**Kick-off: wooden coin-eating robot kit**

A children's science brand wants a small wooden box robot that works as a coin bank. A child gives it a coin. It starts by itself, lifts the coin to its mouth with its arms, swallows it, and stops ready for the next. The brand sells it as a kit for families and school clubs, and we make it under contract at 20,000 a year. It sells at the cheap end, so cost matters a great deal.

What it has to do:
- Take any coin 18 to 27 mm across and up to 10 g.
- Finish one coin within 1.5 s, and manage thirty in a row at one every 3 s.
- Run on two AA cells (3 V, 14.5 x 50.5 mm each), changed without tools. A parent must also get the coins out without tools.
- Stand at rest within 120 mm wide, 125 mm deep and 155 mm high, and weigh under 250 g with cells.
- Pack unbuilt in a carton 35 mm thick inside.
- Go together with school-bench hand tools and a soldering iron, an adult helping, and no glue.
- Survive a child's hand: 20 N up or down anywhere on whatever holds the coin, and 10 N on the head.
- Stay cool and safe if it jams or is shorted, ready for EN IEC 62115 tests. Loose coins inside must not cause a short.

It lives in dry rooms.

Our plant and its usual suppliers cover plastics moulding, sheet-metal pressing, printed boards, wood and card cutting, turned parts, wire goods, die casting, packaging, and catalogue motors, switches and fasteners.

The designer's answer:

The hardest numbers come from the child, not the coin. A 10 g coin weighs 0.1 N, so 70 mm from a shoulder pivot it asks for 7 N mm. A 20 N hand on the front edge of whatever holds the coin, 86.5 mm out, makes 1.7 N m, some 250 times as much. A small motor can lift the coin easily, but the hand must not reach its gears.

**A box that packs flat**

A one-piece moulded shell deep enough for a motor and a pile of coins won't go into a 35 mm carton. Flat panels will, so the box is plywood, laser-cut with no tooling. I take 2.5 mm. There is about 500 cm² of it, and at 4 mm it would gain 49 g (75 cm³ at 0.65 g/cm³), which could break the 250 g limit. Tabs sit in slots with 0.2 mm of play, and a 2.3 mm tapping screw between them bites into a 1.8 mm slit. That replaces glue.

Arms, crank and leads take about 16 mm on each side, so 120 mm leaves at most 88 for the box. I make it 75 wide and 60 deep over the walls.

**Letting the coin be the switch**

A light sensor would need a board and would draw current while waiting. A coin conducts, so two tinned steel plates on the tray, 6 mm apart, can start the motor. At rest the crank presses a changeover microswitch, and current can only pass through the coin. Once the crank leaves, the other contact feeds the motor directly until the turn is complete. One switch gives start, run and stop.

The tray droops 22° at rest, so a notched plywood stop at its front keeps the coin across the gap.

**Lifting without risking the gears**

Arms fixed to the motor shaft would need reversing. A connecting rod from crank to arms would avoid that, but would carry the hand's 1.7 N m into a gearbox that passes 0.078 N m at most. So the crank only pushes. Its curled toe comes up under a lever on the right arm, its round sole holds the lever while the coin slides, and then the arms drop by their own weight. Lifting the tray by hand simply leaves the crank behind.

The axes are 30.2 mm apart, the lever's end is centred 19.5 from its pivot, and sole plus lever radius make 22.5. That triangle puts the arms 39° above level, a lift of 61°. A coin starts to slide at that slope with friction up to 0.8, but the sole holds it there for only 30° of the turn, about 0.06 s. Whether it is off by then has to be worked out from where its slide begins; if not, the sole must be longer.

The arms need about 19 N mm: 7 for the coin, 8 for themselves and 4 for the head. They turn at most 0.83 times as fast as the crank, so with friction the crank needs about 17. A 1:48 TT gear motor stalls at 39 N mm on 3 V, and about 30 behind cells and fuse. During the 96° that do nearly all the lifting it slows to some 37 rpm (0.43 s), and the rest runs near 85 rpm (0.52 s), so a coin takes about 1 s. A 1:120 box has torque to spare, but at 36 rpm one turn takes 1.7 s.

The motor is 64.2 mm long with its hanging eye clipped off, and the box is 55 deep inside, so it stands upright behind the front wall. An ABS cradle snaps round it. A moulded crank passes through the right wall into a coupling, which that wall traps.

A 4 mm steel rod in plain holes joins the arms. Its 3 mm square ends fit moulded levers, which sets both arms to the same angle. Downward pushes go to a nose on each side wall, under the tray. With 20 N on a front corner of the tray, one nose takes at most 20 × 84/60.5 = 28 N. At its tip, 12.4 mm out, that gives 10 MPa in a section 9.1 high. Upward, a peg on the left lever meets the end of a curved slot in the wall: 1730/13.5 = 128 N, or 33 MPa at the peg's root.

**A mouth wider than the face**

The tray is 94 mm wide and the box 75, so a fixed mouth can't admit it. The whole head tips back instead, on two brass hinges. A plywood link from the peg opens it 39° as the arms rise, which lifts its lip about 40 mm above the body's. The tray's rear edge stops above the front wall and passes the ends of the lip with 4.6 mm to spare.

Coins would otherwise land on the gearbox. The cradle therefore carries on upward into a chute 34 wide, falling at 35°. Its crest stands 3.8 above the middle of the lip, so coins don't slip down in front of it.

**Which pieces earn a mould**

Crank, coupling, levers and link bush are acetal, which runs dry on wood and, at these light loads, on itself. They carry shafts, pegs and sockets that sheet can't give, and 20,000 a year spreads the cost of the moulds. Most faces have 0.6° of draft, and thick places are cored. The contact plates are stamped, and the rod's squares are formed in a header. Motor, microswitch, holder, hinges, fuse, thermal cut-out and fasteners are bought.

**Current, coins and leads**

Stalled, the motor takes 3 V / (3.3 + 0.3 + 0.5 Ω) = 0.73 A. A resettable fuse that holds 0.3 A and trips from 0.6 A cuts that. A coin every 3 s, with 0.5 A for the 0.43 s of lift and 0.15 A for the other 0.52 s, averages 0.20 A rms, which the fuse holds. Sleeves cover the motor's live tags, and the holder's terminals lie in wells that a coin can't bridge.

Each tray lead crosses its arm 7.5 mm behind the pivot, where it moves little. Two ties hold the motor's leads before they leave through a notch at the foot of the back.

**Putting it together**

The right wall goes on the front, then the switch, then the motor in its cradle with the cut-out and the coupling. The crank goes in from outside and takes its cross screw. The switch is then slid in its slots until the sole works it. Left wall, back with holder and fuse, head and base follow. Last come the left arm with the rod, the tray, the right arm and the cells. A motor change means going back to the open box. Cells change from outside.

**Check against the brief**

- Size at rest: met, 107 x 112 x 140 mm over leads, coin stop, holder and screw heads.
- Mass: met, 190 g with cells in a light plywood, perhaps 218 g in a dense one.
- Carton: met; the thickest loose piece is the cradle, 28 mm.
- Coins: size met on the tray, from 18 to 27 mm; 10 g met by calculation, with 17 N mm at the crank against 30. Bare wires laced right across the plates would catch an 18 mm coin, which lies just ahead of them. So each wire stops at its plate's two outer holes and is soldered there, over 15 mm from the middle, where a 27 mm coin reaches only 13.5. Now and then a coin may come to rest on the pivot rod; if the next doesn't knock it off, the rod needs a sloping guard. Dirty coins are to be tested.
- Time: about 1 s by calculation, to be tested. Thirty in a row: the fuse holds; motor heat is to be tested.
- 20 N down at rest: met for strength with the box held, if the face grain runs along the tray's 94 mm, which its drawing must say. The nose sees 10 MPa and the tray 20 × 66.5/4/29 = 11, against some 30 for light plywood. Unheld, about 2 N at the front edge tips it forward; the buyer has yet to say whether it may, or the base must reach out under the tray. Down during a lift: missed, since the push reaches the gears. For this and for the head, the coupling must slip between the motor's 30 N mm and the gearbox's 78, which costs a part; the crank's shaft is to be tested under the 1730/19.5 = 89 N that it still takes.
- 20 N up at the tray's middle: to be tested. Up at either end: missed. One arm then takes it all through two screws 6 mm apart, and the right lever's seat would bruise. I kept the levers small and the rod removable, but the screws must sit farther apart and the rod and its squares be thicker, worked out for 1.7 N m on one arm; the crank may have to move.
- 10 N on the head: the link sees 3.6 MPa; hinges and screws are to be tested. Pushing it shut during a lift: missed, since that reaches the gears through the link and the arms.
- Loose coins: met; the only bare live metal inside is the tip of the supply lead's anchor screw, and a coin has nothing to bridge it to.
- Jam and short: to be tested to EN IEC 62115. A short past the fuse draws 3/0.8 = 3.8 A and trips it; the lead between holder and fuse has only its insulation, and must be judged against the standard. Below about 2.5 V a stall draws under 0.6 A, and the fuse may not trip. So a sleeved thermal cut-out is tied to the flat of the motor's can, in series with it; it adds cost, and a stall test on used cells has yet to set the temperature at which it opens.
- Stopping point: I expect the crank to stop at least 4° short of the next lift, to be tested.
- Tools: met, with screwdriver, small spanner, cutters and iron; no glue.
- Two AA cells, changed without tools: met; they snap into an open holder with beds 14.6 mm across and 55 long. Emptying: lift the tray, which opens the mouth, and turn the box over; to be tested.
- Dry rooms: met with bare plywood.
- Cost: not costed; parts, moulds and labour are to be priced before release.

I have yet to put the new coupling and levers into the model below, and both hold up its release.

design.py (build123d, millimetres) builds the pieces and their assembly, and ends with product, the parts list, where each made piece names the folder of its shop programs. Its other words: bodies: what moves as one, the first standing still; joins: how the copies of a body hold; joints: a tree, each at 0 in the pose drawn; holds_by: the pair that keeps a setting, or hand, or load; stops: copies that meet at the end of a range; loops: pins that close a linkage; followers: pushed along until they touch; cables: drawn only; order: each copy with the way it comes from, and how far; show: about six seconds of the product at work; in_place: wound, tied or threaded where it sits; carries: the load of its use; yearly: how many are made in a year; spec: the ratings, loads, sizes and flows of such a product; drives: what moves each axis; tools: tool points with their payload. Part 1 of 2:

FILE: design.py
"""Coin-eating robot: a plywood kit whose gear motor throws a coin from its tray into its mouth."""

from math import acos, asin, atan2, cos, degrees, hypot, radians, sin, tan

from build123d import *


# Screws: PWA and PA 2.3 tapping screws with a cross recess; the short ones go right through one ply and are blunt (PWB)
SCREW_D, SCREW_PITCH, HEAD_H = 2.3, 0.9, 1.9
FLANGE_D, FLANGE_H, DOME_D, PAN_D, DOME_R, POINT_L = 5.6, 0.5, 4.2, 5, 1.2, 0.7
RECESS_TOP, RECESS_FLOOR, RECESS_W = 2.8, 1, 0.6
SHORT, MEDIUM, PAN_L = 5, 7, 8
CLEAR_D, PILOT_D, SLIT_L = 2.4, 1.8, 5

# M2 screws with the same head, ISO 10511 lock nuts and ISO 7089 washers; each screw ends 4 or more past the seat of its nut
BOLT_D, BOLT_PITCH, BOLT_POINT, STOP_BOLT, LINK_BOLT, LONG = 2, 0.4, 0.25, 10, 14, 16
NUT_AF, NUT_HEX_H, NUT_H, WASHER_D, WASHER_BORE, WASHER_T = 4, 1.6, 2.2, 6, 2.7, 0.5

# Plywood and its joints
T, PLAY, TAB, LEAD_IN, CORNER_R = 2.5, 0.2, 10.5, 0.4, 3

# Box; heights count from the top of the base
WIDTH, DEPTH, BRIM, INSET = 75, 60, 2.5, 3
FLOOR = HEAD_H + T  # it stands on the heads of the base's screws
SEAM, LIP_END, LIP_MID, LIP_GAP, HEAD_HEIGHT = 86.5, 89, 81, 0.3, 44.5
WALL_X = WIDTH / 2 - INSET  # outer face of the side walls
JOINT_X, JOINT_Y = WALL_X - T / 2, (DEPTH - T) / 2  # middle of the walls
SIDE_W = DEPTH - 2 * T
END_TABS = [(-11, TAB), (11, TAB)]  # middle and length
FRONT_TABS, FRONT_SCREWS = [(15.75, TAB), (43.25, 22.5), (70.75, TAB)], (26.5, 60)
BACK_TABS, BACK_SCREWS = [(11.25, TAB), (42.75, 22.5), (74.25, TAB)], (21, 64.5)
HEAD_SCREW = HEAD_HEIGHT / 2
HEAD_TABS = [(HEAD_SCREW - 10, TAB), (HEAD_SCREW + 10, TAB)]
LIP_RELIEF = 1.6  # lets the head's sides pass the corners of the lip
PORT_X, PORT_W, PORT_H = 23, 8, 4.5  # wire notch under the holder

# TT gear motor, 1:48, with its double-flat shaft; the hanging eye on its nose is clipped off flush
MOTOR_W, MOTOR_T, MOTOR_NOSE, MOTOR_BOX, MOTOR_NECK, MOTOR_END = 22.5, 18.8, 11.2, 25.8, 37.5, 53
CAN_D, CAN_T, PIP_D, PIP_DROP = 20, 15.2, 4, 11
TT_D, TT_FLATS, TT_LENGTH, TT_FLAT_L = 5.4, 3.6, 36.8, 8
MOTOR_TAG_Y, MOTOR_TAG_DROP, MOTOR_HOLE_PITCH, MOTOR_HOLE_DROP, MOTOR_HOLE_D = 4.5, 48, 17.5, 20.5, 3
NOSE_R, NECK_T, PIP_H, BEARING_D, BEARING_H, GEAR_D, GEAR_T = 5, 17.4, 2, 10, 2, 14, 3

CRADLE_SCREW_X, CRADLE_SCREW_PITCH, CRADLE_Z = 13.5, 5.4, 45.3
CRADLE_FLOOR, CRADLE_W, CRADLE_L, CRADLE_WALL, BOSS_D, BOSS_H = 2, 34, 20, 1.8, 5.4, 6
FINGER_W, POST_W, POST_H, BARB, BARB_L, CRADLE_PLAY = 8.6, 3, 14.5, 0.9, 3, 0.2
CHUTE_SLOPE, CHUTE_L, CHUTE_WINDOW = 35, 18, 18  # its roof is a chute that leads the coins from the lip over the gearbox
CHUTE_LEAN, CHUTE_LEAN_Z = 20, LIP_MID - 3  # the chute's crest stands above the lip, and leans back from the closing head
DRAFT, ROOT_R = 0.6, 0.4  # of all mouldings
SHUT_OFF = 3  # the lean of the fingers' edges and the chute's window, along which the mould's halves shut on each other
MOTOR_Y, MOTOR_Z = -SIDE_W / 2 + CRADLE_FLOOR + MOTOR_W / 2, 60

# Crank; a coupling, shut in between motor and wall, joins its shaft to the motor's
SHAFT_D, SHAFT_HOLE = 6, 6.4
TIP_D, TIP_FLATS, SHAFT_BORE, COUPLING_D, COUPLING_FLATS, SOCKET_DEPTH, FLOAT = 5.7, 4.4, 2.4, 9.6, 8, 7, 0.5
COUPLING_X, COUPLING_END = TT_LENGTH / 2 + FLOAT - SOCKET_DEPTH, WALL_X - T - FLOAT
CROSS_X = COUPLING_END - SOCKET_DEPTH / 2  # the screw through both
CRANK_X, CRANK_T, CRANK_HUB_D, CRANK_WEB, STEM_W = 45.5, 4, 8, 1.3, 6
CRANK_R, FOOT_W, FOOT_T, HEEL, TOE = 19, 3, 6.5, -20, 10  # the ends of its sole, in degrees from straight down
CURL_R, CURL = 5, 90  # the toe curls in toward the hub, which spreads the lift over a quarter of a turn
CORE_W, CRANK_POCKET_L, LEVER_SLOT_W, LEVER_WEB = 3, 10.5, 1.2, 1.8  # pockets in the mouldings

# Arms; places along them count from the pivot
PIVOT_Y, PIVOT_Z, DROOP = 15.5, 65, 22
LIFT = 68  # from stop to stop; the crank raises them 61
ARM_X, ARM_W, ARM_FRONT, ARM_TAIL = 47, 12, 84, 10.5
WIRE_HOLES, WIRE_HOLE_D = (-55, 7.5), 2.4
LEVER_HOLES, LEVER_W, LEVER_T, END_PLAY = (-13.5, -19.5), 7, 5.5, 1
SLEEVE_D = 6
REST, REST_TIP, REST_FOOT = (-58, -63), 3, 33  # a nose on each side wall takes the weight of a hand on the tray

# Pivot rod; its square ends clock the levers, and bottom in their seats to set the end play
ROD_D, RUN_PLAY, SQUARE, SQUARE_R, ROD_POINT = 4, 0.3, 3, 0.4, 0.3
ROD_GRIP, SEAT_LAND, SEAT_FLOOR = 0.02, 2.5, 1.5  # a push fit over the last part of each seat
ROD_END, ROD_ROUND = ARM_X - SEAT_FLOOR, WALL_X + END_PLAY / 2 - PLAY  # from its middle

# Tray; places on it count from its middle
TRAY_R, TRAY_D, TRAY_TABS = 70, 28, [(-6.75, 7), (6.75, 7)]
PLATE, PLATE_T, PLATE_R, PLATE_GAP, PLATE_PITCH, PLATE_ROWS = 22, 0.5, 2, 6, 5.5, 4
PLATE_X, PLATE_Y = (PLATE_GAP + PLATE) / 2, (TRAY_D - PLATE) / 2
PLATE_REACH = PLATE_PITCH * (PLATE_ROWS - 1) / 2
PLATE_SCREWS = [(s * (PLATE_X + PLATE_REACH), PLATE_Y + k * PLATE_REACH) for s in (1, -1) for k in (1, -1)]
STOP_W, STOP_D, NOTCH_W, NOTCH_D = 36, 16.5, 30, 11.3
STOP_SCREWS = [(12, -11), (-12, -11)]

# Head link, from a peg on the left lever to the hole in the head's side; the peg's end runs in a slot of the wall
HEAD_PIN_Y, HEAD_PIN_Z, LINK_W, LINK_PLAY, LINK_SLACK, SPACER_D = 11, 8, 12.5, 0.25, 1, 10
LINK_LEVER_W, PEG_D, PEG_SLOT_W, BUSH_FLANGE_D, BUSH_FLANGE_T = 9, 7, 7.6, 10, 1.2
LINK_X = -(WALL_X + 2 * T + LINK_PLAY)  # its outer face
BUSH_X = LINK_X - LINK_PLAY - BUSH_FLANGE_T
ARM_PIN = Vector(0, PIVOT_Y + LEVER_HOLES[0] * cos(radians(DROOP)), PIVOT_Z + LEVER_HOLES[0] * sin(radians(DROOP)))
HEAD_PIN = Vector(0, HEAD_PIN_Y, SEAM + HEAD_PIN_Z)
LINK_L = (HEAD_PIN - ARM_PIN).length
GAPE = 45  # the head with the arms on their upper stop; the crank opens it to 39

# Two brass butt hinges 18 x 18, set wide because the link pushes at one side
HINGE_L, LEAF_W, LEAF_T, KNUCKLE_D, HINGE_PIN_D, HINGE_SCREW_Z, HINGE_PITCH = 18, 9, 0.5, 2.4, 1.3, 5.5, 9.5
HINGE_XS, HINGE_Y = (20, -20), DEPTH / 2 + KNUCKLE_D / 2
HINGE_SCREWS = [x + s * HINGE_PITCH / 2 for x in HINGE_XS for s in (1, -1)]

# KW11 lever microswitch: 20 x 10 x 6.5, holes at 9.5
SWITCH_L, SWITCH_H, SWITCH_T, SWITCH_PITCH, SWITCH_HOLE_UP = 20, 10, 6.5, 9.5, 2.8
SWITCH_Y, SWITCH_Z = -15.5, 31.8  # between its holes
SWITCH_X = WALL_X + T + SWITCH_T / 2
SWITCH_TAGS, TAG_L, TAG_W, TAG_T = (-8.3, 0.7, 8.3), 4, 3, 0.4  # common, normally open, normally closed
FLAP_AT, FLAP_L, FLAP_W, FLAP_T, FLAP_PRESSED, FLAP_TRAVEL = (-8.5, 8), 17, 4, 0.3, 5.6, 10  # its lever
BUTTON_X, EAR = -3, (3, 2)
PAD_L, PAD_H = 17, 5.6  # stands it off the wall
SWITCH_SET = 2.4  # slots in the wall set its height to the crank
POST = (-20, 20.3)  # the screw that anchors the red lead

# Holder for two IEC LR6 (AA) cells across the back
HOLDER_L, HOLDER_W, HOLDER_H, HOLDER_WALL, HOLDER_END, HOLDER_PITCH = 58, 32, 16, 1.2, 1.5, 16.5
HOLDER_X, HOLDER_Z = 1, 21  # off centre, to leave the corner screw free beside the blade
CELL_D, CELL_L, CELL_PITCH, STUD_H = 14.3, 50.3, 14.8, 0.8
CELL_BED, CELL_LIP, NUB_D, NUB_H, GAP_L, GAP_H = 14.6, 0.6, 5.1, 1.2, 24, 8
CELL_UP = HOLDER_WALL + CELL_BED / 2
RIVET_D, RIVET_HEAD_D, RIVET_HEAD_H, BLADE_T, BLADE_W, BLADE_L = 2.4, 4.4, 0.5, 0.6, 5, 22
WELL_D, WELL_WALL, WELL_H = 5.4, 1, 2.5  # its two terminals lie in wells, where no coin or pin can bridge them

# Resettable fuse in the red lead; it lies inside the back, above a port for both ends of that lead, with its legs sleeved and tied down
FUSE_D, FUSE_T, FUSE_PITCH, FUSE_LEG, FUSE_SLEEVE_L = 7, 2.4, 5.1, 9, 11
FUSE_Z, FUSE_TIE_Z, FUSE_PORT_Z = 65.5, 59, 43.5
FUSE_NECK, FUSE_SPAN = FUSE_D / 2 - PLAY, FUSE_PITCH + FUSE_T  # where the sleeves begin, and their width over both

# Thermal cut-out in the black lead, as long as the motor's can is wide; it lies on the can's flat between tags and gearbox, and both its leads leave at the rear
CUT_OUT_W, CUT_OUT_T, CUT_OUT_DROP, CUT_OUT_LEAD = 7.5, 4, 41.7, 2.3

# Wires, and the ties that keep them from pulling on the motor
WIRE_D, BARE_D = 1.6, 0.5
SHRINK_L, SHRINK_WALL = 9, 0.4  # sleeves that keep the stored coins off the motor's tags
BUNDLE_Z, TIE_YS, TIE_W, TIE_T, TIE_HEAD = 2, (12, 25), 2.5, 0.9, 4
ON_BASE = (Align.CENTER, Align.CENTER, Align.MIN)


# ---- Joint features: tabs in slots, and a screw between them that bites into a slit

def tabs(places):
    """Tabs with lead-in corners, standing on the x axis."""
    with BuildSketch() as row:
        for middle, length in places:
            with Locations((middle, T / 2)):
                Rectangle(length, T)
        chamfer(row.vertices().group_by(Axis.Y)[-1], LEAD_IN)
    return row.sketch


def slits(places):
    """Slits that the screws bite into, hanging from the x axis."""
    with BuildSketch() as row:
        with Locations(*[(x, -SLIT_L / 2) for x in places]):
            Rectangle(PILOT_D, SLIT_L)
    return row.sketch


def slots(places, screws):
    """Slots for a row of tabs and the screw holes between them, along the x axis."""
    with BuildSketch() as row:
        for middle, length in places:
            with Locations((middle, 0)):
                Rectangle(length + PLAY, T + PLAY)
        with Locations(*[(x, 0) for x in screws]):
            Circle(CLEAR_D / 2)
    return row.sketch


def upright(row, x, side=-1):
    """A row stood up along y at x, facing that side."""
    stood = Rot(Z=90) * row
    return Pos(x, 0) * (stood if side < 0 else mirror(stood, Plane.YZ, mode=Mode.PRIVATE))


def double_flat(across, flats):
    """The section of a shaft with two flats."""
    with BuildSketch() as section:
        Circle(across / 2)
        Rectangle(flats, across, mode=Mode.INTERSECT)
    return section.sketch


def socket(across, flats):
    """The room of a socket that slides over such a shaft, from its flared mouth at z = 0."""
    wider = PLAY + 2 * SOCKET_DEPTH * tan(radians(DRAFT))
    with BuildPart() as room:
        loft([Pos(Z=z) * double_flat(across + play, flats + play) for z, play in ((0, wider + LEAD_IN), (LEAD_IN, wider), (SOCKET_DEPTH, PLAY))], ruled=True)
    return room.part


# ---- Plywood

def make_end_plate():
    with BuildPart() as plate:
        with BuildSketch():
            RectangleRounded(WIDTH, DEPTH + 2 * BRIM, CORNER_R)
            for side in (1, -1):
                add(Pos(0, side * JOINT_Y) * slots(END_TABS, [0]), mode=Mode.SUBTRACT)
                add(upright(slots(END_TABS, [0]), side * JOINT_X), mode=Mode.SUBTRACT)
        extrude(amount=T)
    return plate.part


def make_body_front():
    with BuildPart() as panel:
        with BuildSketch():
            with BuildLine():
                Polyline((-WIDTH / 2, LIP_END), (-WIDTH / 2, 0), (WIDTH / 2, 0), (WIDTH / 2, LIP_END))
                ThreePointArc((WIDTH / 2, LIP_END), (0, LIP_MID), (-WIDTH / 2, LIP_END))
            make_face()
            add(tabs(END_TABS), rotation=180)
            add(slits([0]), rotation=180, mode=Mode.SUBTRACT)
            for side in (1, -1):
                add(upright(slots(FRONT_TABS, FRONT_SCREWS), side * JOINT_X), mode=Mode.SUBTRACT)
            with Locations((0, CRADLE_Z)), GridLocations(2 * CRADLE_SCREW_X, CRADLE_SCREW_PITCH, 2, 2):
                Circle(CLEAR_D / 2, mode=Mode.SUBTRACT)
        extrude(amount=T)
    return panel.part


def make_body_back():
    with BuildPart() as panel:
        with BuildSketch():
            Rectangle(WIDTH, SEAM, align=(Align.CENTER, Align.MIN))
            add(tabs(END_TABS), rotation=180)
            add(slits([0]), rotation=180, mode=Mode.SUBTRACT)
            for side in (1, -1):
                add(upright(slots(BACK_TABS, BACK_SCREWS), side * JOINT_X), mode=Mode.SUBTRACT)
            with Locations(*[(x, SEAM - HINGE_SCREW_Z) for x in HINGE_SCREWS], *[(HOLDER_X + s * HOLDER_PITCH / 2, HOLDER_Z) for s in (1, -1)]):
                Circle(PILOT_D / 2, mode=Mode.SUBTRACT)
            with Locations((PORT_X, PORT_H / 2), (PORT_X, FUSE_PORT_Z)):
                Rectangle(PORT_W, PORT_H, mode=Mode.SUBTRACT)
            with Locations((PORT_X, FUSE_TIE_Z)), GridLocations(FUSE_SPAN + T, 0, 2, 1):  # for the fuse's tie
                Rectangle(T, TIE_W + 2 * PLAY, mode=Mode.SUBTRACT)
        extrude(amount=T)
    return panel.part


def wall_outline():
    """What both side walls of the body share; x runs to the rear."""
    root, tip = [Vector(PIVOT_Y, PIVOT_Z) + Vector(along, -T / 2).rotate(Axis.Z, DROOP) for along in REST]
    with BuildSketch() as wall:
        Rectangle(SIDE_W, SEAM, align=(Align.CENTER, Align.MIN))
        add(tabs(END_TABS), rotation=180)
        add(slits([0]), rotation=180, mode=Mode.SUBTRACT)
        for side, places, screws in ((-1, FRONT_TABS, FRONT_SCREWS), (1, BACK_TABS, BACK_SCREWS)):
            add(upright(tabs(places), side * SIDE_W / 2, side))
            add(upright(slits(screws), side * SIDE_W / 2, side), mode=Mode.SUBTRACT)
        with BuildLine():  # the middle tab runs on through the front as the tray's rest
            Polyline((-DEPTH / 2, root.Y), root, tip, tip - (0, REST_TIP), (-DEPTH / 2, REST_FOOT), close=True)
        make_face()
        with Locations((PIVOT_Y, PIVOT_Z)):
            Circle((ROD_D + RUN_PLAY) / 2, mode=Mode.SUBTRACT)
    return wall.sketch


def make_left_wall():
    radius, peg = -LEVER_HOLES[0], PEG_D - 2 * (ARM_X - LEVER_T - WALL_X) * tan(radians(DRAFT))
    inset = degrees((PEG_SLOT_W - peg) / 2 / radius)
    with BuildPart() as wall:
        extrude(wall_outline(), amount=T)
        with BuildSketch():  # its top is the arms' upper stop; at the bottom the peg stays clear
            with BuildLine():
                path = CenterArc((PIVOT_Y, PIVOT_Z), radius, 180 + DROOP - LIFT + inset, LIFT)
            SlotArc(path, PEG_SLOT_W)
        extrude(amount=T, mode=Mode.SUBTRACT)
    return wall.part


def make_right_wall():
    with BuildPart() as wall:
        extrude(wall_outline(), amount=T)
        with Locations((MOTOR_Y, MOTOR_Z)):
            Hole(SHAFT_HOLE / 2)
        with Locations(POST):
            Hole(PILOT_D / 2)
        with BuildSketch():
            with Locations((SWITCH_Y, SWITCH_Z)), GridLocations(SWITCH_PITCH, 0, 2, 1):
                SlotCenterToCenter(SWITCH_SET, CLEAR_D, rotation=90)
        extrude(amount=T, mode=Mode.SUBTRACT)
    return wall.part


def make_head_front():
    end, middle = LIP_END + LIP_GAP - SEAM, LIP_MID + LIP_GAP - SEAM
    with BuildPart() as panel:
        with BuildSketch():
            with BuildLine():
                Polyline((WIDTH / 2, end), (WIDTH / 2, HEAD_HEIGHT), (-WIDTH / 2, HEAD_HEIGHT), (-WIDTH / 2, end))
                ThreePointArc((-WIDTH / 2, end), (0, middle), (WIDTH / 2, end))
            make_face()
            add(Pos(0, HEAD_HEIGHT) * tabs(END_TABS))
            add(Pos(0, HEAD_HEIGHT) * slits([0]), mode=Mode.SUBTRACT)
            for side in (1, -1):
                add(upright(slots(HEAD_TABS, [HEAD_SCREW]), side * JOINT_X), mode=Mode.SUBTRACT)
        extrude(amount=T)
    return panel.part


def make_head_back():
    with BuildPart() as panel:
        with BuildSketch():
            Polygon((-WIDTH / 2, LIP_GAP), (WIDTH / 2, LIP_GAP), (WIDTH / 2, HEAD_HEIGHT), (-WIDTH / 2, HEAD_HEIGHT), align=None)
            add(Pos(0, HEAD_HEIGHT) * tabs(END_TABS))
            add(Pos(0, HEAD_HEIGHT) * slits([0]), mode=Mode.SUBTRACT)
            for side in (1, -1):
                add(upright(slots(HEAD_TABS, [HEAD_SCREW]), side * JOINT_X), mode=Mode.SUBTRACT)
            with Locations(*[(x, HINGE_SCREW_Z) for x in HINGE_SCREWS]):
                Circle(PILOT_D / 2, mode=Mode.SUBTRACT)
        extrude(amount=T)
    return panel.part


def make_head_side():
    with BuildPart() as panel:
        with BuildSketch() as outline:
            Rectangle(SIDE_W, HEAD_HEIGHT, align=(Align.CENTER, Align.MIN))
            chamfer(outline.vertices().group_by(Axis.Y)[0].sort_by(Axis.X)[0], LIP_RELIEF)
            add(Pos(0, HEAD_HEIGHT) * tabs(END_TABS))
            add(Pos(0, HEAD_HEIGHT) * slits([0]), mode=Mode.SUBTRACT)
            for side in (1, -1):
                add(upright(tabs(HEAD_TABS), side * SIDE_W / 2, side))
                add(upright(slits([HEAD_SCREW]), side * SIDE_W / 2, side), mode=Mode.SUBTRACT)
            with Locations((HEAD_PIN_Y, HEAD_PIN_Z)):
                Circle(CLEAR_D / 2, mode=Mode.SUBTRACT)
        extrude(amount=T)
    return panel.part


def make_arm():
    with BuildPart() as arm:
        with BuildSketch():
            with Locations(((ARM_TAIL - ARM_FRONT) / 2, 0)):
                RectangleRounded(ARM_FRONT + ARM_TAIL, ARM_W, CORNER_R)
            add(Pos(-TRAY_R, 0) * slots(TRAY_TABS, [0]), mode=Mode.SUBTRACT)
            with Locations(*[(x, 0) for x in LEVER_HOLES]):
                Circle(CLEAR_D / 2, mode=Mode.SUBTRACT)
            with Locations(*[(x, 0) for x in WIRE_HOLES]):
                Circle(WIRE_HOLE_D / 2, mode=Mode.SUBTRACT)
        extrude(amount=T)
    return arm.part


def make_tray():
    with BuildPart() as tray:
        with BuildSketch():
            RectangleRounded(2 * ARM_X, TRAY_D, CORNER_R)
            for side in (1, -1):
                add(upright(tabs(TRAY_TABS), side * ARM_X, side))
                add(upright(slits([0]), side * ARM_X, side), mode=Mode.SUBTRACT)
            with Locations(*PLATE_SCREWS):
                Circle(PILOT_D / 2, mode=Mode.SUBTRACT)
            with Locations(*STOP_SCREWS):
                Circle(CLEAR_D / 2, mode=Mode.SUBTRACT)
        extrude(amount=T)
    return tray.part


def make_coin_stop():
    with BuildPart() as stop:
        with BuildSketch():
            with BuildLine():
                Polyline((-NOTCH_W / 2, 0), (-STOP_W / 2, 0), (-STOP_W / 2, -STOP_D), (STOP_W / 2, -STOP_D), (STOP_W / 2, 0), (NOTCH_W / 2, 0))
                ThreePointArc((NOTCH_W / 2, 0), (0, -NOTCH_D), (-NOTCH_W / 2, 0))
            make_face()
            with Locations(*STOP_SCREWS):
                Circle(CLEAR_D / 2, mode=Mode.SUBTRACT)
        extrude(amount=T)
    return stop.part


def make_link():
    with BuildPart() as link:
        with BuildSketch():
            SlotCenterPoint(((LINK_L + LINK_SLACK / 2) / 2, 0), (0, 0), LINK_W)
            Circle((PEG_D + RUN_PLAY) / 2, mode=Mode.SUBTRACT)
            with Locations((LINK_L, 0)):  # lets the head shut on the rim while the arms lie on their stop
                SlotCenterToCenter(LINK_SLACK, PEG_D + RUN_PLAY, mode=Mode.SUBTRACT)
        extrude(amount=T)
    return link.part


def make_link_spacer():
    with BuildPart() as spacer:
        Cylinder(SPACER_D / 2, T, align=ON_BASE)
        Hole(CLEAR_D / 2)
    return spacer.part


def make_switch_pad():
    with BuildPart() as pad:
        with BuildSketch():
            SlotOverall(PAD_L, PAD_H)
            with GridLocations(SWITCH_PITCH, 0, 2, 1):
                Circle(CLEAR_D / 2, mode=Mode.SUBTRACT)
        extrude(amount=T)
    return pad.part


# ---- Metal

def make_contact_plate():
    with BuildPart() as plate:
        with BuildSketch():
            RectangleRounded(PLATE, PLATE, PLATE_R)
            with GridLocations(PLATE_PITCH, PLATE_PITCH, PLATE_ROWS, PLATE_ROWS):
                Circle(CLEAR_D / 2, mode=Mode.SUBTRACT)
        extrude(amount=PLATE_T)
    return plate.part


def rod_square(play=0):
    """The section of the rod's ends, or of their seats."""
    with BuildSketch() as section:
        RectangleRounded(SQUARE + play, SQUARE + play, SQUARE_R + play / 2)
    return section.sketch


def make_pivot_rod():
    with BuildPart() as rod:
        Cylinder(ROD_D / 2, 2 * ROD_END)
        chamfer(rod.edges().filter_by(GeomType.CIRCLE), (ROD_D - SQUARE) / 2 + ROD_POINT)
        with BuildSketch(Plane.XY.offset(ROD_ROUND), Plane.XY.offset(-ROD_END)):  # squares
            Circle(ROD_D)
            add(rod_square(), mode=Mode.SUBTRACT)
        extrude(amount=ROD_END - ROD_ROUND, mode=Mode.SUBTRACT)
    return rod.part


# ---- Mouldings; each parts at z = 0

def foot_line():
    """The middle line of the crank's foot, from the heel along the sole and round the curl of the toe."""
    with BuildLine() as path:
        sole = CenterArc((0, 0), CRANK_R - FOOT_W / 2, 270 - HEEL, HEEL - TOE)
        JernArc(sole @ 1, sole % 1, CURL_R, -CURL)
    return path.wire()


def make_crank(drilled=True):
    """z runs from its outer face through the wall; the toe points to -x."""
    stem, shoulder = CRANK_R - FOOT_W / 2, CRANK_X - COUPLING_END
    tip = shoulder + SOCKET_DEPTH - FLOAT
    with BuildPart() as crank:
        with BuildSketch() as outline:  # hub and stem
            Circle(CRANK_HUB_D / 2)
            Rectangle(STEM_W, stem, align=(Align.CENTER, Align.MAX))
            fillet(outline.vertices().group_by(Axis.Y)[1], STEM_W)
        extrude(amount=CRANK_T, taper=DRAFT)
        with BuildSketch():  # foot: its toe lifts the arm lever, its sole holds that up and later presses the switch
            SlotArc(foot_line(), FOOT_W)
        extrude(amount=FOOT_T, taper=DRAFT)
        with BuildSketch(Plane.XY.offset(CRANK_T)):  # keeps the walls even
            with Locations((0, -(CRANK_HUB_D / 2 + CRANK_R - FOOT_W) / 2)):
                SlotOverall(CRANK_POCKET_L, CORE_W, rotation=90)
        extrude(amount=CRANK_WEB - CRANK_T, taper=DRAFT, mode=Mode.SUBTRACT)
        with BuildSketch(Plane.XY.offset(CRANK_T)):  # shaft
            Circle(SHAFT_D / 2)
        extrude(amount=shoulder - CRANK_T, taper=DRAFT)
        fillet(crank.edges().filter_by_position(Axis.Z, CRANK_T, CRANK_T).filter_by(lambda edge: edge.is_closed), ROOT_R)
        extrude(Pos(Z=shoulder) * double_flat(TIP_D, TIP_FLATS), amount=tip - shoulder)
        chamfer(crank.edges().group_by(Axis.Z)[-1], LEAD_IN)
        with BuildSketch(Plane.XY.offset(tip)):  # cored
            Circle(SHAFT_BORE / 2)
        extrude(amount=CRANK_T / 2 - tip, taper=DRAFT, mode=Mode.SUBTRACT)
        if drilled:
            with Locations(Plane.YZ), Locations((0, CRANK_X - CROSS_X)):
                Hole(PILOT_D / 2)
    return crank.part


def coupling_core():
    """The room of the socket for the TT motor's shaft."""
    return socket(TT_D, TT_FLATS)


def make_coupling(drilled=True):
    """z runs from the motor to the wall."""
    length = COUPLING_END - COUPLING_X
    with BuildPart() as coupling:
        extrude(double_flat(COUPLING_D, COUPLING_FLATS + 2 * (CROSS_X - COUPLING_X) * tan(radians(DRAFT))), amount=length, taper=DRAFT)
        add(coupling_core(), mode=Mode.SUBTRACT)
        with Locations((0, 0, length)):
            add(socket(TIP_D, TIP_FLATS), rotation=(180, 0, 0), mode=Mode.SUBTRACT)
        with BuildSketch(Plane.XY.offset(length - SOCKET_DEPTH)):  # cored down to a web
            Circle(TIP_FLATS / 2)
        extrude(amount=2 * SOCKET_DEPTH + LEVER_WEB - length, taper=DRAFT, mode=Mode.SUBTRACT)
        if drilled:
            with Locations(Plane.YZ), Locations((0, CROSS_X - COUPLING_X)):
                Hole(PILOT_D / 2)
    return coupling.part


def lever_slot():
    """The room of the slot between a lever's screws, which keeps its walls even"""
    with BuildPart() as room:
        with BuildSketch():
            with Locations((sum(LEVER_HOLES) / 2, 0)):
                SlotOverall(LEVER_W - CORE_W, LEVER_SLOT_W, rotation=90)
        extrude(amount=LEVER_T - LEVER_WEB, taper=DRAFT)
    return room.part


def lever(width, sleeve, peg):
    """z runs from the face that bears on the arm toward the wall."""
    length, peg_end = ARM_X - WALL_X - END_PLAY / 2, ARM_X - WALL_X + T
    with BuildPart() as body:
        with BuildSketch():
            SlotCenterPoint((LEVER_HOLES[1] / 2, 0), (0, 0), width)
        extrude(amount=LEVER_T, taper=DRAFT)
        with BuildSketch(Plane.XY.offset(LEVER_T)):
            Circle(sleeve / 2)
        extrude(amount=length - LEVER_T, taper=DRAFT)
        if peg:
            with BuildSketch(Plane((LEVER_HOLES[0], 0, LEVER_T))):
                Circle(PEG_D / 2)
            extrude(amount=peg_end - LEVER_T, taper=DRAFT)
            fillet(body.edges().group_by(Axis.Z)[-1], LEAD_IN)
        fillet(body.edges().filter_by_position(Axis.Z, LEVER_T, LEVER_T).filter_by(lambda edge: edge.is_closed), (width - sleeve) / 2 - PLAY)
        if peg:  # cored
            with BuildSketch(Plane((LEVER_HOLES[0], 0, peg_end))):
                Circle(CORE_W / 2)
            extrude(amount=LEVER_T - peg_end, taper=DRAFT, mode=Mode.SUBTRACT)
        with BuildSketch(Plane.XY.offset(LEVER_T)):  # keeps the walls even
            with Locations((LEVER_HOLES[0] / 2, 0)):
                SlotOverall(-LEVER_HOLES[0] - width - PLAY, CORE_W)
        extrude(amount=LEVER_WEB - LEVER_T, taper=DRAFT, mode=Mode.SUBTRACT)
        add(lever_slot(), mode=Mode.SUBTRACT)
        flare = 2 * (length - SEAT_FLOOR - SEAT_LAND) * tan(radians(DRAFT))
        seat = ((SEAT_FLOOR, -ROD_GRIP), (SEAT_FLOOR + SEAT_LAND, -ROD_GRIP), (length, flare - ROD_GRIP))
        loft([Pos(Z=z) * rod_square(play) for z, play in seat], ruled=True, mode=Mode.SUBTRACT)  # the rod's seat
        Hole(PILOT_D / 2)  # steadies the core pin, and lets the rod be pushed out
        with Locations(*[(x, 0) for x in LEVER_HOLES]):
            Hole(PILOT_D / 2)
    return body.part


def make_arm_lever():
    """The right one, which the crank lifts."""
    return lever(LEVER_W, SLEEVE_D, peg=False)


def make_link_lever():
    """The left one; its peg carries the link and meets the upper stop."""
    return lever(LINK_LEVER_W, PEG_D, peg=True)


def make_link_bush():
    """The link's bearing on the head; its screw clamps it, not the link."""
    with BuildPart() as bush:
        with BuildSketch():
            Circle(BUSH_FLANGE_D / 2)
        extrude(amount=BUSH_FLANGE_T, taper=DRAFT)
        with BuildSketch(Plane.XY.offset(BUSH_FLANGE_T)):
            Circle(PEG_D / 2)
        extrude(amount=T + 2 * LINK_PLAY, taper=DRAFT)
        fillet(bush.edges().group_by(Axis.Z)[-1], LINK_PLAY)
        Hole(CLEAR_D / 2)
    return bush.part


PIP_Y = MOTOR_Z - PIP_DROP - CRADLE_Z  # the motor's pip sits between finger and post
FINGER_Y = PIP_Y - PIP_D / 2 - FINGER_W / 2 + (CRADLE_FLOOR + MOTOR_W / 2) * (tan(radians(SHUT_OFF)) - tan(radians(DRAFT)))  # the pip has the same play to both
BARB_Z = CRADLE_FLOOR + MOTOR_W + CRADLE_PLAY
CHEEK_X = MOTOR_T / 2 + CRADLE_PLAY
CHUTE_Y, CHUTE_T = SEAM - CRADLE_Z, CRADLE_WALL / cos(radians(CHUTE_SLOPE))  # where the chute's face would meet the front wall, and its upright thickness


def finger_outline():
    """A snap finger seen from the side; it narrows toward its barb."""
    with BuildSketch(Plane.YZ) as outline:
        with Locations((FINGER_Y, 0)):
            Trapezoid(FINGER_W, BARB_Z + BARB_L, 90 - SHUT_OFF, align=(Align.CENTER, Align.MIN))
    return outline.sketch


def cradle_window():
    """The room between the two fingers, open through the floor so that their barbs need no slide."""
    with BuildPart() as window:
        with BuildSketch():
            with Locations((0, FINGER_Y)):
                Rectangle(2 * (CHEEK_X + BARB_Z * tan(radians(DRAFT))), FINGER_W)
        extrude(amount=BARB_Z, taper=DRAFT)
        extrude(finger_outline(), amount=CRADLE_W / 2, both=True, mode=Mode.INTERSECT)
    return window.part


def chute_plane(top):
    """A plane at the chute's slope, from that height at the front wall; it faces up."""
    return Plane((0, top, 0), z_dir=Vector(0, 1, 0).rotate(Axis.X, CHUTE_SLOPE))


def chute_window():
    """The room under the roof and between its two ribs, open through the floor so that it needs no slide."""
    with BuildPart() as window:
        with BuildSketch():
            with Locations((0, LIP_MID - CRADLE_Z)):
                Rectangle(CRADLE_W - 2 * CRADLE_WALL, CHUTE_WINDOW, align=(Align.CENTER, Align.MAX))
        extrude(amount=CHUTE_L, taper=SHUT_OFF)
        split(bisect_by=chute_plane(CHUTE_Y - CHUTE_T), keep=Keep.BOTTOM)
    return window.part


def chute_relief():
    """The room ahead of the chute's crest."""
    foot = CHUTE_LEAN_Z - CRADLE_Z
    with BuildPart() as relief:
        with BuildSketch():
            with Locations((0, foot)):
                Rectangle(CRADLE_W + 2 * T, CHUTE_Y + T - foot, align=(Align.CENTER, Align.MIN))
        extrude(amount=CHUTE_L, taper=SHUT_OFF)
        split(bisect_by=Plane((0, foot, 0), z_dir=Vector(0, 0, 1).rotate(Axis.X, CHUTE_LEAN)), keep=Keep.BOTTOM)
    return relief.part


def make_motor_cradle():
    """z runs from the front wall to the rear, y upward."""
    lean = BARB_Z * tan(radians(DRAFT))
    with BuildPart() as cradle:
        with BuildSketch():  # snap fingers
            with Locations((0, FINGER_Y)):
                Rectangle(2 * (CHEEK_X + lean + CRADLE_WALL), FINGER_W)
        extrude(amount=BARB_Z + BARB_L, taper=DRAFT)
        extrude(finger_outline(), amount=CRADLE_W / 2, both=True, mode=Mode.INTERSECT)
        with BuildSketch(Plane.XZ):  # barbs and their lead-in
            Polygon((0, 0), (CHEEK_X - BARB, 0), (CHEEK_X - BARB, BARB_Z + LEAD_IN), (CHEEK_X + LEAD_IN, BARB_Z + BARB_L), (0, BARB_Z + BARB_L), align=None)
            mirror(about=Plane.YZ)
        extrude(amount=CRADLE_L, both=True, mode=Mode.SUBTRACT)
        with BuildSketch() as floor:
            with Locations((0, -CRADLE_L / 2)):
                Rectangle(CRADLE_W, CRADLE_L / 2 + CHUTE_Y, align=(Align.CENTER, Align.MIN))
            fillet(floor.vertices().group_by(Axis.Y)[0], CORNER_R)
        extrude(amount=CRADLE_FLOOR, taper=DRAFT)
        with BuildSketch():  # chute
            with Locations((0, CHUTE_Y)):
                Rectangle(CRADLE_W, CHUTE_T + CHUTE_L * tan(radians(CHUTE_SLOPE)), align=(Align.CENTER, Align.MAX))
        extrude(amount=CHUTE_L, taper=DRAFT)
        split(bisect_by=chute_plane(CHUTE_Y), keep=Keep.BOTTOM)
        add([chute_window(), chute_relief()], mode=Mode.SUBTRACT)
        with BuildSketch():  # posts
            with Locations((0, PIP_Y + (PIP_D + POST_W) / 2)), GridLocations(2 * CHEEK_X + CRADLE_WALL, 0, 2, 1):
                Rectangle(CRADLE_WALL, POST_W)
        extrude(amount=POST_H, taper=DRAFT)
        with BuildSketch():  # screw bosses
            with GridLocations(2 * CRADLE_SCREW_X, 0, 2, 1):
                SlotCenterToCenter(CRADLE_SCREW_PITCH, BOSS_D, rotation=90)
        extrude(amount=BOSS_H, taper=DRAFT)
        add(cradle_window(), mode=Mode.SUBTRACT)
        with BuildSketch():
            with GridLocations(2 * CRADLE_SCREW_X, CRADLE_SCREW_PITCH, 2, 2):
                Circle(PILOT_D / 2)
        extrude(amount=BOSS_H, taper=-DRAFT, mode=Mode.SUBTRACT)
    return cradle.part


# ---- Bought parts

def make_screw(length, flanged=True, d=SCREW_D, point=POINT_L):
    head = DOME_D if flanged else PAN_D
    with BuildPart() as screw:
        Cylinder(head / 2, HEAD_H, align=ON_BASE)
        fillet(screw.edges().group_by(Axis.Z)[-1], DOME_R)
        if flanged:
            Cylinder(FLANGE_D / 2, FLANGE_H, align=ON_BASE)
        Cylinder(d / 2, length, align=(Align.CENTER, Align.CENTER, Align.MAX))
        chamfer(screw.edges().group_by(Axis.Z)[0], point)
        for plane in (Plane.XZ, Plane.YZ):  # cross recess
            with BuildSketch(plane):
                Polygon((-RECESS_FLOOR / 2, FLANGE_H), (RECESS_FLOOR / 2, FLANGE_H), (RECESS_TOP / 2, HEAD_H), (-RECESS_TOP / 2, HEAD_H), align=None)
            extrude(amount=RECESS_W / 2, both=True, mode=Mode.SUBTRACT)
    return screw.part


def make_lock_nut():
    with BuildPart() as nut:
        with BuildSketch():
            RegularPolygon(NUT_AF / 2, 6, major_radius=False)
        extrude(amount=NUT_HEX_H)
        Cylinder(NUT_AF / 2 - 0.1, NUT_H, align=ON_BASE)
        chamfer(nut.edges().group_by(Axis.Z)[-1], 0.3)
        Hole(BOLT_D / 2)
    return nut.part


def make_washer():
    with BuildPart() as washer:
        Cylinder(WASHER_D / 2, WASHER_T, align=ON_BASE)
        Hole(WASHER_BORE / 2)
    return washer.part


def make_gear_motor():
    """The gearbox; z is its shaft, and the motor hangs toward -y."""
    with BuildPart() as box:
        with BuildSketch() as outline:
            with Locations((0, (MOTOR_NOSE - MOTOR_BOX) / 2)):
                Rectangle(MOTOR_W, MOTOR_NOSE + MOTOR_BOX)
            fillet(outline.vertices().group_by(Axis.Y)[-1], NOSE_R)
        extrude(amount=MOTOR_T / 2, both=True)
        with BuildSketch(Plane.XZ.offset(MOTOR_BOX)):  # neck round the motor
            Circle(MOTOR_W / 2 - 0.1)
            Rectangle(MOTOR_W, NECK_T, mode=Mode.INTERSECT)
            add(can_section(), mode=Mode.SUBTRACT)
        extrude(amount=MOTOR_NECK - MOTOR_BOX)
        with Locations((0, -PIP_DROP, MOTOR_T / 2)):
            Cylinder(PIP_D / 2, PIP_H, align=ON_BASE)
        Hole(TT_D / 2 + 0.05)
        Cylinder(GEAR_D / 2 + PLAY, GEAR_T + PLAY, mode=Mode.SUBTRACT)
        with Locations((0, -MOTOR_HOLE_DROP)), GridLocations(MOTOR_HOLE_PITCH, 0, 2, 1):  # mounting holes
            Hole(MOTOR_HOLE_D / 2)
    return box.part


def can_section():
    with BuildSketch() as section:
        Circle(CAN_D / 2)
        Rectangle(CAN_D, CAN_T, mode=Mode.INTERSECT)
    return section.sketch


def make_motor_can():
    with BuildPart() as can:
        extrude(Plane.XZ.offset(MOTOR_BOX) * can_section(), amount=MOTOR_END - MOTOR_BOX - BEARING_H)
        with BuildSketch(Plane.XZ.offset(MOTOR_END - BEARING_H)):  # end bearing
            Circle(BEARING_D / 2)
        extrude(amount=BEARING_H)
    return can.part


def make_motor_shaft():
    with BuildPart() as shaft:
        Cylinder(TT_D / 2, TT_LENGTH)
        Cylinder(GEAR_D / 2, GEAR_T)  # its gear, which keeps it in the case: a plain disc
        with Locations(*[(s * (TT_FLATS + TT_D) / 2, 0, k * TT_LENGTH / 2) for s in (1, -1) for k in (1, -1)]):
            Box(TT_D, TT_D, 2 * TT_FLAT_L, mode=Mode.SUBTRACT)
    return shaft.part


def make_tag():
    """A solder tag of the motor or the switch, standing on z = 0."""
    with BuildPart() as tag:
        with BuildSketch(Plane.XZ) as outline:
            Rectangle(TAG_W, TAG_L, align=(Align.CENTER, Align.MIN))
            fillet(outline.vertices().group_by(Axis.Y)[-1], 1)
            with Locations((0, TAG_L - TAG_W / 2)):
                Circle(0.8, mode=Mode.SUBTRACT)
        extrude(amount=TAG_T / 2, both=True)
    return tag.part


def make_tag_sleeve():
    """Heat-shrink tube as shrunk over a tag and its leads"""
    with BuildPart() as sleeve:
        with BuildSketch():
            SlotCenterToCenter(WIRE_D, WIRE_D + 2 * SHRINK_WALL)
        extrude(amount=SHRINK_L)
        Box(TAG_W, TAG_T, TAG_L, align=ON_BASE, mode=Mode.SUBTRACT)
        with BuildSketch(Plane.XY.offset(TAG_L)):
            SlotCenterToCenter(WIRE_D, WIRE_D)
        extrude(amount=SHRINK_L, mode=Mode.SUBTRACT)
    return sleeve.part


def make_fuse():
    """A disc on two legs, which point to -y."""
    with BuildPart() as fuse:
        Cylinder(FUSE_D / 2, FUSE_T)
        fillet(fuse.edges().filter_by(GeomType.CIRCLE), 0.8)
        with BuildSketch(Plane.XZ):
            with GridLocations(FUSE_PITCH, 0, 2, 1):
                Circle(BARE_D / 2)
        extrude(amount=FUSE_LEG)
    return fuse.part


def make_fuse_sleeve():
    """Heat-shrink tube as shrunk over a leg of the fuse and its lead"""
    with BuildPart() as sleeve:
        Cylinder(FUSE_T / 2, FUSE_SLEEVE_L, align=ON_BASE)
        Hole(BARE_D / 2)
        with Locations((0, 0, FUSE_SLEEVE_L)):
            Hole(WIRE_D / 2, FUSE_NECK + FUSE_SLEEVE_L - FUSE_LEG)
    return sleeve.part


def make_microswitch():
    """x runs to the rear, y upward from its holes."""
    top = SWITCH_H - SWITCH_HOLE_UP
    with BuildPart() as switch:
        with BuildSketch():
            with Locations((0, SWITCH_H / 2 - SWITCH_HOLE_UP)):
                Rectangle(SWITCH_L, SWITCH_H)
            with Locations((0, top / 3)), GridLocations(SWITCH_L, 0, 2, 1):  # the cover's catches
                Rectangle(1, 2, mode=Mode.SUBTRACT)
            with GridLocations(SWITCH_PITCH, 0, 2, 1):
                Circle(CLEAR_D / 2, mode=Mode.SUBTRACT)
        extrude(amount=SWITCH_T / 2, both=True)
        with Locations((FLAP_AT[0], top)):  # ears of the lever
            Box(*EAR, SWITCH_T, align=(Align.CENTER, Align.MIN, Align.CENTER))
            Box(*EAR, FLAP_W + PLAY, align=(Align.CENTER, Align.MIN, Align.CENTER), mode=Mode.SUBTRACT)
        with Locations(FLAP_AT):
            Hole(0.45)
        with Locations((BUTTON_X, top)):  # button, drawn pressed throughout
            Box(2, 0.9, 3, align=(Align.CENTER, Align.MIN, Align.CENTER))
    return switch.part


def make_switch_lever():
    with BuildPart() as lever:
        Box(FLAP_L, FLAP_T, FLAP_W, align=(Align.MIN, Align.CENTER, Align.CENTER))
        Cylinder(0.4, SWITCH_T)
    return lever.part


def make_hinge_leaf(fixed):
    """z is its pin; the leaf lies toward +y, with its back at -x."""
    third = HINGE_L / 3
    with BuildPart() as leaf:
        with BuildSketch(Plane.YZ.offset(-KNUCKLE_D / 2)) as outline:
            Rectangle(LEAF_W, HINGE_L, align=(Align.MIN, Align.CENTER))
            fillet(outline.vertices().group_by(Axis.X)[-1], 1)
            with Locations((HINGE_SCREW_Z, 0)), GridLocations(0, HINGE_PITCH, 1, 2):
                Circle(CLEAR_D / 2, mode=Mode.SUBTRACT)
        extrude(amount=LEAF_T)
        Cylinder(KNUCKLE_D / 2, HINGE_L)
        gap = KNUCKLE_D + 0.6
        if fixed:
            Box(gap, gap, third + PLAY, mode=Mode.SUBTRACT)
            Cylinder(HINGE_PIN_D / 2, HINGE_L)
        else:
            with Locations((0, 0, third), (0, 0, -third)):
                Box(gap, gap, third, mode=Mode.SUBTRACT)
            Hole(HINGE_PIN_D / 2 + 0.04)
    return leaf.part


def make_battery_holder():
    """x runs along the cells, z out from the back wall."""
    with BuildPart() as holder:
        with BuildSketch():
            RectangleRounded(HOLDER_L, HOLDER_W, 1)
        extrude(amount=HOLDER_H)
        with BuildSketch(Plane.YZ):  # bed of the cells, with a lip over each
            with Locations((0, CELL_UP)):
                SlotCenterToCenter(CELL_PITCH, CELL_BED)
                Rectangle(CELL_PITCH + CELL_D - 2 * CELL_LIP, HOLDER_H, align=(Align.CENTER, Align.MIN))
        extrude(amount=HOLDER_L / 2 - HOLDER_END, both=True, mode=Mode.SUBTRACT)
        with BuildSketch(Plane.XZ):  # finger gaps
            with Locations((0, HOLDER_H)):
                RectangleRounded(GAP_L, 2 * GAP_H, CORNER_R)
        extrude(amount=HOLDER_W, both=True, mode=Mode.SUBTRACT)
        with GridLocations(HOLDER_PITCH, 0, 2, 1):
            Hole(CLEAR_D / 2)
        with BuildSketch(Plane.YZ.offset(HOLDER_L / 2)):  # wells of the terminals
            with Locations((0, CELL_UP)), GridLocations(CELL_PITCH, 0, 2, 1):
                Circle(WELL_D / 2 + WELL_WALL)
                Circle(WELL_D / 2, mode=Mode.SUBTRACT)
        extrude(amount=WELL_H)
        with Locations(Plane.YZ), Locations((CELL_PITCH / 2, CELL_UP), (-CELL_PITCH / 2, CELL_UP)):
            Hole(RIVET_D / 2)
        with Locations((-HOLDER_L / 2, CELL_PITCH / 2 + BLADE_W / 2, CELL_UP + BLADE_W / 2)):  # stop of the open blade
            Box(1.2, 2, 3, align=(Align.MAX, Align.MIN, Align.MIN))
    return holder.part


def make_holder_contact(sprung):
    """A rivet through the holder's end, with a coil spring or a stud inside; z points at the cell."""
    with BuildPart() as contact:
        if sprung:  # a conical coil, drawn solid and as the cell presses it
            Cone(4, 2.5, HOLDER_L - 2 * HOLDER_END - CELL_L - STUD_H, align=ON_BASE)
        else:
            Cylinder(3, STUD_H, align=ON_BASE)
        Cylinder(RIVET_D / 2, HOLDER_END + BLADE_T, align=(Align.CENTER, Align.CENTER, Align.MAX))
        with Locations((0, 0, -HOLDER_END - BLADE_T)):
            Cylinder(RIVET_HEAD_D / 2, RIVET_HEAD_H, align=(Align.CENTER, Align.CENTER, Align.MAX))
    return contact.part


def make_switch_blade():
    """Turns on one cell's rivet and hooks under the head of the other's."""
    with BuildPart() as blade:
        with BuildSketch():
            SlotCenterPoint((BLADE_L / 2, 0), (0, 0), BLADE_W)
            Circle(RIVET_D / 2 + 0.03, mode=Mode.SUBTRACT)
            with Locations((CELL_PITCH, BLADE_W / 2 - RIVET_D / 2)):
                Rectangle(RIVET_D + 0.8, BLADE_W, mode=Mode.SUBTRACT)
        extrude(amount=BLADE_T)
    return blade.part


def make_cell():
    with BuildPart() as cell:
        Cylinder(CELL_D / 2, CELL_L - NUB_H, align=ON_BASE)
        chamfer(cell.edges().filter_by(GeomType.CIRCLE), LEAD_IN)
        Cylinder(NUB_D / 2, CELL_L, align=ON_BASE)
    return cell.part


def make_cable_tie():
    with BuildPart() as tie:
        with BuildSketch(Plane.XZ):
            SlotCenterToCenter(2 * WIRE_D, WIRE_D + 2 * TIE_T)
            SlotCenterToCenter(2 * WIRE_D, WIRE_D, mode=Mode.SUBTRACT)
        extrude(amount=TIE_W / 2, both=True)
        with Locations((0, 0, (WIRE_D + TIE_T) / 2)):
            Box(TIE_HEAD, TIE_HEAD, TIE_HEAD, align=ON_BASE)
    return tie.part


def make_fuse_tie():
    """Round both sleeves and the web of the back between its two slots; y = 0 is the back's inner face, and its head lies outside."""
    with BuildPart() as tie:
        with BuildSketch(mode=Mode.PRIVATE) as inside:
            with Locations((0, (T - FUSE_T) / 2)):
                Rectangle(FUSE_SPAN, T + FUSE_T)
            fillet(inside.vertices().group_by(Axis.Y)[0], FUSE_T / 2)
        with BuildSketch():
            offset(inside.sketch, TIE_T)
            add(inside.sketch, mode=Mode.SUBTRACT)
        extrude(amount=TIE_W / 2, both=True)
        with Locations((0, T + TIE_T / 2)):
            Box(TIE_HEAD, TIE_HEAD, TIE_HEAD, align=(Align.CENTER, Align.MIN, Align.CENTER))
    return tie.part


def make_thermal_switch():
    """The cut-out in its sleeve; z runs off the motor's can, and the leads leave at +x."""
    with BuildPart() as switch:
        Box(CAN_D, CUT_OUT_W, CUT_OUT_T, align=ON_BASE)
        fillet(switch.edges().filter_by(Axis.X), 0.8)
    return switch.part


def make_can_tie():
    """Round the motor's can and the cut-out, which lies toward -y."""
    out = CAN_T / 2 + CUT_OUT_T
    with BuildPart() as tie:
        with BuildSketch(mode=Mode.PRIVATE) as inside:
            with BuildLine():
                CenterArc((0, 0), CAN_D / 2, 0, 180)
                Polyline((-CAN_D / 2, 0), (-CAN_D / 2, -out), (CAN_D / 2, -out), (CAN_D / 2, 0))
            make_face()
            with Locations((0, CAN_T / 2)):  # the can's other flat
                Rectangle(2 * CAN_D, 2 * CAN_D, align=(Align.CENTER, Align.MAX), mode=Mode.INTERSECT)
        with BuildSketch():
            offset(inside.sketch, TIE_T)
            add(inside.sketch, mode=Mode.SUBTRACT)
        extrude(amount=TIE_W / 2, both=True)
        with Locations((0, (CAN_T + TIE_T) / 2)):
            Box(TIE_HEAD, TIE_HEAD, TIE_HEAD, align=(Align.CENTER, Align.MIN, Align.CENTER))
    return tie.part


# ---- Places

RIGHT, LEFT, REAR, FRONT, UP, DOWN = (1, 0, 0), (-1, 0, 0), (0, 1, 0), (0, -1, 0), (0, 0, 1), (0, 0, -1)
BODY = Pos(0, 0, FLOOR)
HEAD = BODY * Pos(0, 0, SEAM)
ARMS = BODY * Pos(0, PIVOT_Y, PIVOT_Z) * Rot(X=DROOP)
TRAY = ARMS * Pos(0, -TRAY_R, T / 2)
MOTOR = BODY * Pos(0, MOTOR_Y, MOTOR_Z)
SWITCH = BODY * Pos(SWITCH_X, SWITCH_Y, SWITCH_Z)
HOLDER = BODY * Pos(HOLDER_X, DEPTH / 2, HOLDER_Z)
HINGE = BODY * Pos(0, HINGE_Y, SEAM)
FUSE = BODY * Pos(PORT_X, (SIDE_W - FUSE_T) / 2, FUSE_Z)
CELL_END, RIVET_X = HOLDER_L / 2 - HOLDER_END, HOLDER_L / 2 + BLADE_T + RIVET_HEAD_H
CRADLE_SCREWS = [(s * CRADLE_SCREW_X, -DEPTH / 2, CRADLE_Z + k * CRADLE_SCREW_PITCH / 2) for s in (1, -1) for k in (1, -1)]
END_SCREWS = [(0, -JOINT_Y), (JOINT_X, 0), (0, JOINT_Y), (-JOINT_X, 0)]

def at(frame, point, z_way, x_way=None):
    """A place in a frame, with the piece's z and x pointing those ways."""
    return frame * Plane(origin=point, x_dir=x_way, z_dir=z_way).location


def spot(frame, *point):
    return [round(v, 3) for v in (frame * Pos(*point)).position]


if __name__ == "__main__":
    end_plate, head_side, arm, plate = make_end_plate(), make_head_side(), make_arm(), make_contact_plate()
    body_leaf, head_leaf = make_hinge_leaf(True), make_hinge_leaf(False)
    tag, sleeve, fuse_sleeve, cell, tie = make_tag(), make_tag_sleeve(), make_fuse_sleeve(), make_cell(), make_cable_tie()
    spring, stud, nut, washer = make_holder_contact(True), make_holder_contact(False), make_lock_nut(), make_washer()
    screw, short_screw, pan_screw = make_screw(MEDIUM), make_screw(SHORT, point=LEAD_IN), make_screw(PAN_L, False)
    stop_bolt, link_bolt, long_screw = [make_screw(length, True, BOLT_D, BOLT_POINT) for length in (STOP_BOLT, LINK_BOLT, LONG)]
    assembly = Compound(children=[
        at(BODY, (0, 0, -T), UP, RIGHT) * end_plate,  # End plate-1
        at(BODY, (0, -SIDE_W / 2, 0), FRONT, RIGHT) * make_body_front(),  # Body front-1
        at(BODY, (0, DEPTH / 2, 0), FRONT, RIGHT) * make_body_back(),  # Body back-1
        at(BODY, (WALL_X - T, 0, 0), RIGHT, REAR) * make_right_wall(),  # Right wall-1
        at(BODY, (-WALL_X, 0, 0), RIGHT, REAR) * make_left_wall(),  # Left wall-1
        at(HEAD, (0, 0, HEAD_HEIGHT), UP, RIGHT) * end_plate,  # End plate-2
        at(HEAD, (0, -SIDE_W / 2, 0), FRONT, RIGHT) * make_head_front(),  # Head front-1
        at(HEAD, (0, DEPTH / 2, 0), FRONT, RIGHT) * make_head_back(),  # Head back-1
        *[at(HEAD, (x, 0, 0), RIGHT, REAR) * head_side for x in (WALL_X - T, -WALL_X)],  # Head side
        *[at(ARMS, (x, 0, 0), RIGHT, REAR) * arm for x in (ARM_X, -ARM_X - T)],  # Arm
        TRAY * Pos(0, 0, -T) * make_tray(),  # Tray-1
        *[TRAY * Pos(s * PLATE_X, PLATE_Y) * plate for s in (1, -1)],  # Contact plate
        TRAY * Pos(0, 0, PLATE_T) * make_coin_stop(),  # Coin stop-1
        at(ARMS, (ARM_X, 0, 0), LEFT, REAR) * make_arm_lever(),  # Arm lever-1
        at(ARMS, (-ARM_X, 0, 0), RIGHT, REAR) * make_link_lever(),  # Link lever-1
        at(ARMS, (0, 0, 0), RIGHT, REAR) * make_pivot_rod(),  # Pivot rod-1
        at(BODY, ARM_PIN + (LINK_X, 0, 0), RIGHT, HEAD_PIN - ARM_PIN) * make_link(),  # Link-1
        at(BODY, HEAD_PIN + (-WALL_X, 0, 0), LEFT) * make_link_spacer(),  # Link spacer-1
        at(BODY, HEAD_PIN + (BUSH_X, 0, 0), RIGHT) * make_link_bush(),  # Link bush-1
        at(BODY, (0, -SIDE_W / 2, CRADLE_Z), REAR, LEFT) * make_motor_cradle(),  # Motor cradle-1
        at(MOTOR, (0, 0, 0), RIGHT, REAR) * make_gear_motor(),  # Gear motor-1
        at(MOTOR, (0, 0, 0), RIGHT, REAR) * make_motor_can(),  # Motor can-1
        *[at(MOTOR, (CAN_T / 2, s * MOTOR_TAG_Y, -MOTOR_TAG_DROP), RIGHT, UP) * tag for s in (1, -1)],  # Motor tag
        *[at(MOTOR, (CAN_T / 2, s * MOTOR_TAG_Y, -MOTOR_TAG_DROP), RIGHT, UP) * sleeve for s in (1, -1)],  # Tag sleeve
        at(MOTOR, (CAN_T / 2, 0, -CUT_OUT_DROP), RIGHT, REAR) * make_thermal_switch(),  # Thermal switch-1
        at(MOTOR, (0, 0, -CUT_OUT_DROP), UP, REAR) * make_can_tie(),  # Can tie-1
        at(MOTOR, (0, 0, 0), RIGHT, REAR) * make_motor_shaft(),  # Motor shaft-1
        at(MOTOR, (COUPLING_X, 0, 0), RIGHT, REAR) * make_coupling(),  # Coupling-1
        at(MOTOR, (CRANK_X, 0, 0), LEFT, FRONT) * make_crank(),  # Crank-1
        at(BODY, (WALL_X, SWITCH_Y, SWITCH_Z), RIGHT, REAR) * make_switch_pad(),  # Switch pad-1
        at(SWITCH, (0, 0, 0), RIGHT, REAR) * make_microswitch(),  # Microswitch-1
        at(SWITCH, (0, *FLAP_AT), RIGHT, REAR) * Rot(Z=FLAP_PRESSED) * make_switch_lever(),  # Switch lever-1
        *[at(SWITCH, (0, y, -SWITCH_HOLE_UP), DOWN, RIGHT) * tag for y in SWITCH_TAGS],  # Switch tag
        *[at(HINGE, (x, 0, 0), LEFT, REAR) * body_leaf for x in HINGE_XS],  # Body leaf
        *[at(HINGE, (x, 0, 0), RIGHT, REAR) * head_leaf for x in HINGE_XS],  # Head leaf
        at(HOLDER, (0, 0, 0), REAR, RIGHT) * make_battery_holder(),  # Battery holder-1
        *[at(HOLDER, (-s * CELL_END, CELL_UP, s * CELL_PITCH / 2), (s, 0, 0)) * spring for s in (1, -1)],  # Holder spring
        *[at(HOLDER, (s * CELL_END, CELL_UP, s * CELL_PITCH / 2), (-s, 0, 0)) * stud for s in (1, -1)],  # Holder stud
        at(HOLDER, (-HOLDER_L / 2 - BLADE_T, CELL_UP, -CELL_PITCH / 2), RIGHT, UP) * make_switch_blade(),  # Switch blade-1
        *[at(HOLDER, (s * (CELL_END - STUD_H - CELL_L), CELL_UP, s * CELL_PITCH / 2), (s, 0, 0)) * cell for s in (1, -1)],  # Cell
        at(FUSE, (0, 0, 0), FRONT, RIGHT) * make_fuse(),  # Fuse-1
        *[at(FUSE, (s * FUSE_PITCH / 2, 0, -FUSE_NECK), DOWN) * fuse_sleeve for s in (1, -1)],  # Fuse sleeve
        BODY * Pos(PORT_X, SIDE_W / 2, FUSE_TIE_Z) * make_fuse_tie(),  # Fuse tie-1
        *[BODY * Pos(PORT_X, y, BUNDLE_Z) * tie for y in TIE_YS],  # Cable tie
        *[at(BODY, (s * JOINT_X, -DEPTH / 2, z), FRONT) * screw for s in (1, -1) for z in FRONT_SCREWS],  # Screw
        *[at(BODY, (s * JOINT_X, DEPTH / 2, z), REAR) * screw for s in (1, -1) for z in BACK_SCREWS],  # Screw
        *[at(BODY, (x, y, -T), DOWN) * screw for x, y in END_SCREWS],  # Screw
        *[at(HEAD, (s * JOINT_X, k * DEPTH / 2, HEAD_SCREW), (0, k, 0)) * screw for k in (-1, 1) for s in (1, -1)],  # Screw
        *[at(HEAD, (x, y, HEAD_HEIGHT + T), UP) * screw for x, y in END_SCREWS],  # Screw
        *[at(ARMS, (s * (ARM_X + T), -TRAY_R, 0), (s, 0, 0)) * screw for s in (1, -1)],  # Screw
        *[at(TRAY, (x, y, PLATE_T), UP) * short_screw for x, y in PLATE_SCREWS],  # Short screw
        *[at(BODY, (x, DEPTH / 2 + LEAF_T, SEAM + k * HINGE_SCREW_Z), REAR) * short_screw for k in (-1, 1) for x in HINGE_SCREWS],  # Short screw
        *[at(HOLDER, (s * HOLDER_PITCH / 2, HOLDER_WALL, 0), REAR) * short_screw for s in (1, -1)],  # Short screw
        at(BODY, (WALL_X, *POST), RIGHT) * short_screw,  # Short screw-15
        *[at(SWITCH, (SWITCH_T / 2, s * SWITCH_PITCH / 2, 0), RIGHT) * long_screw for s in (1, -1)],  # Long screw
        *[at(BODY, point, FRONT) * pan_screw for point in CRADLE_SCREWS],  # Pan screw
        *[at(ARMS, (s * (ARM_X + T), y, 0), (s, 0, 0)) * pan_screw for s in (1, -1) for y in LEVER_HOLES],  # Pan screw
        at(MOTOR, (CROSS_X, COUPLING_FLATS / 2, 0), REAR) * pan_screw,  # Pan screw-9
        *[at(TRAY, (x, y, PLATE_T + T), UP) * stop_bolt for x, y in STOP_SCREWS],  # Stop bolt
        at(BODY, HEAD_PIN + (BUSH_X, 0, 0), LEFT) * link_bolt,  # Link bolt-1
        *[at(TRAY, (x, y, 0), UP) * washer for x, y in STOP_SCREWS],  # Washer
        at(BODY, HEAD_PIN + (T - WALL_X, 0, 0), RIGHT) * washer,  # Washer-3
        *[at(BODY, (WALL_X - T, SWITCH_Y + s * SWITCH_PITCH / 2, SWITCH_Z), LEFT) * washer for s in (1, -1)],  # Washer
        *[at(TRAY, (x, y, -T), DOWN, RIGHT) * nut for x, y in STOP_SCREWS],  # Lock nut
        at(BODY, HEAD_PIN + (T - WALL_X + WASHER_T, 0, 0), RIGHT) * nut,  # Lock nut-3
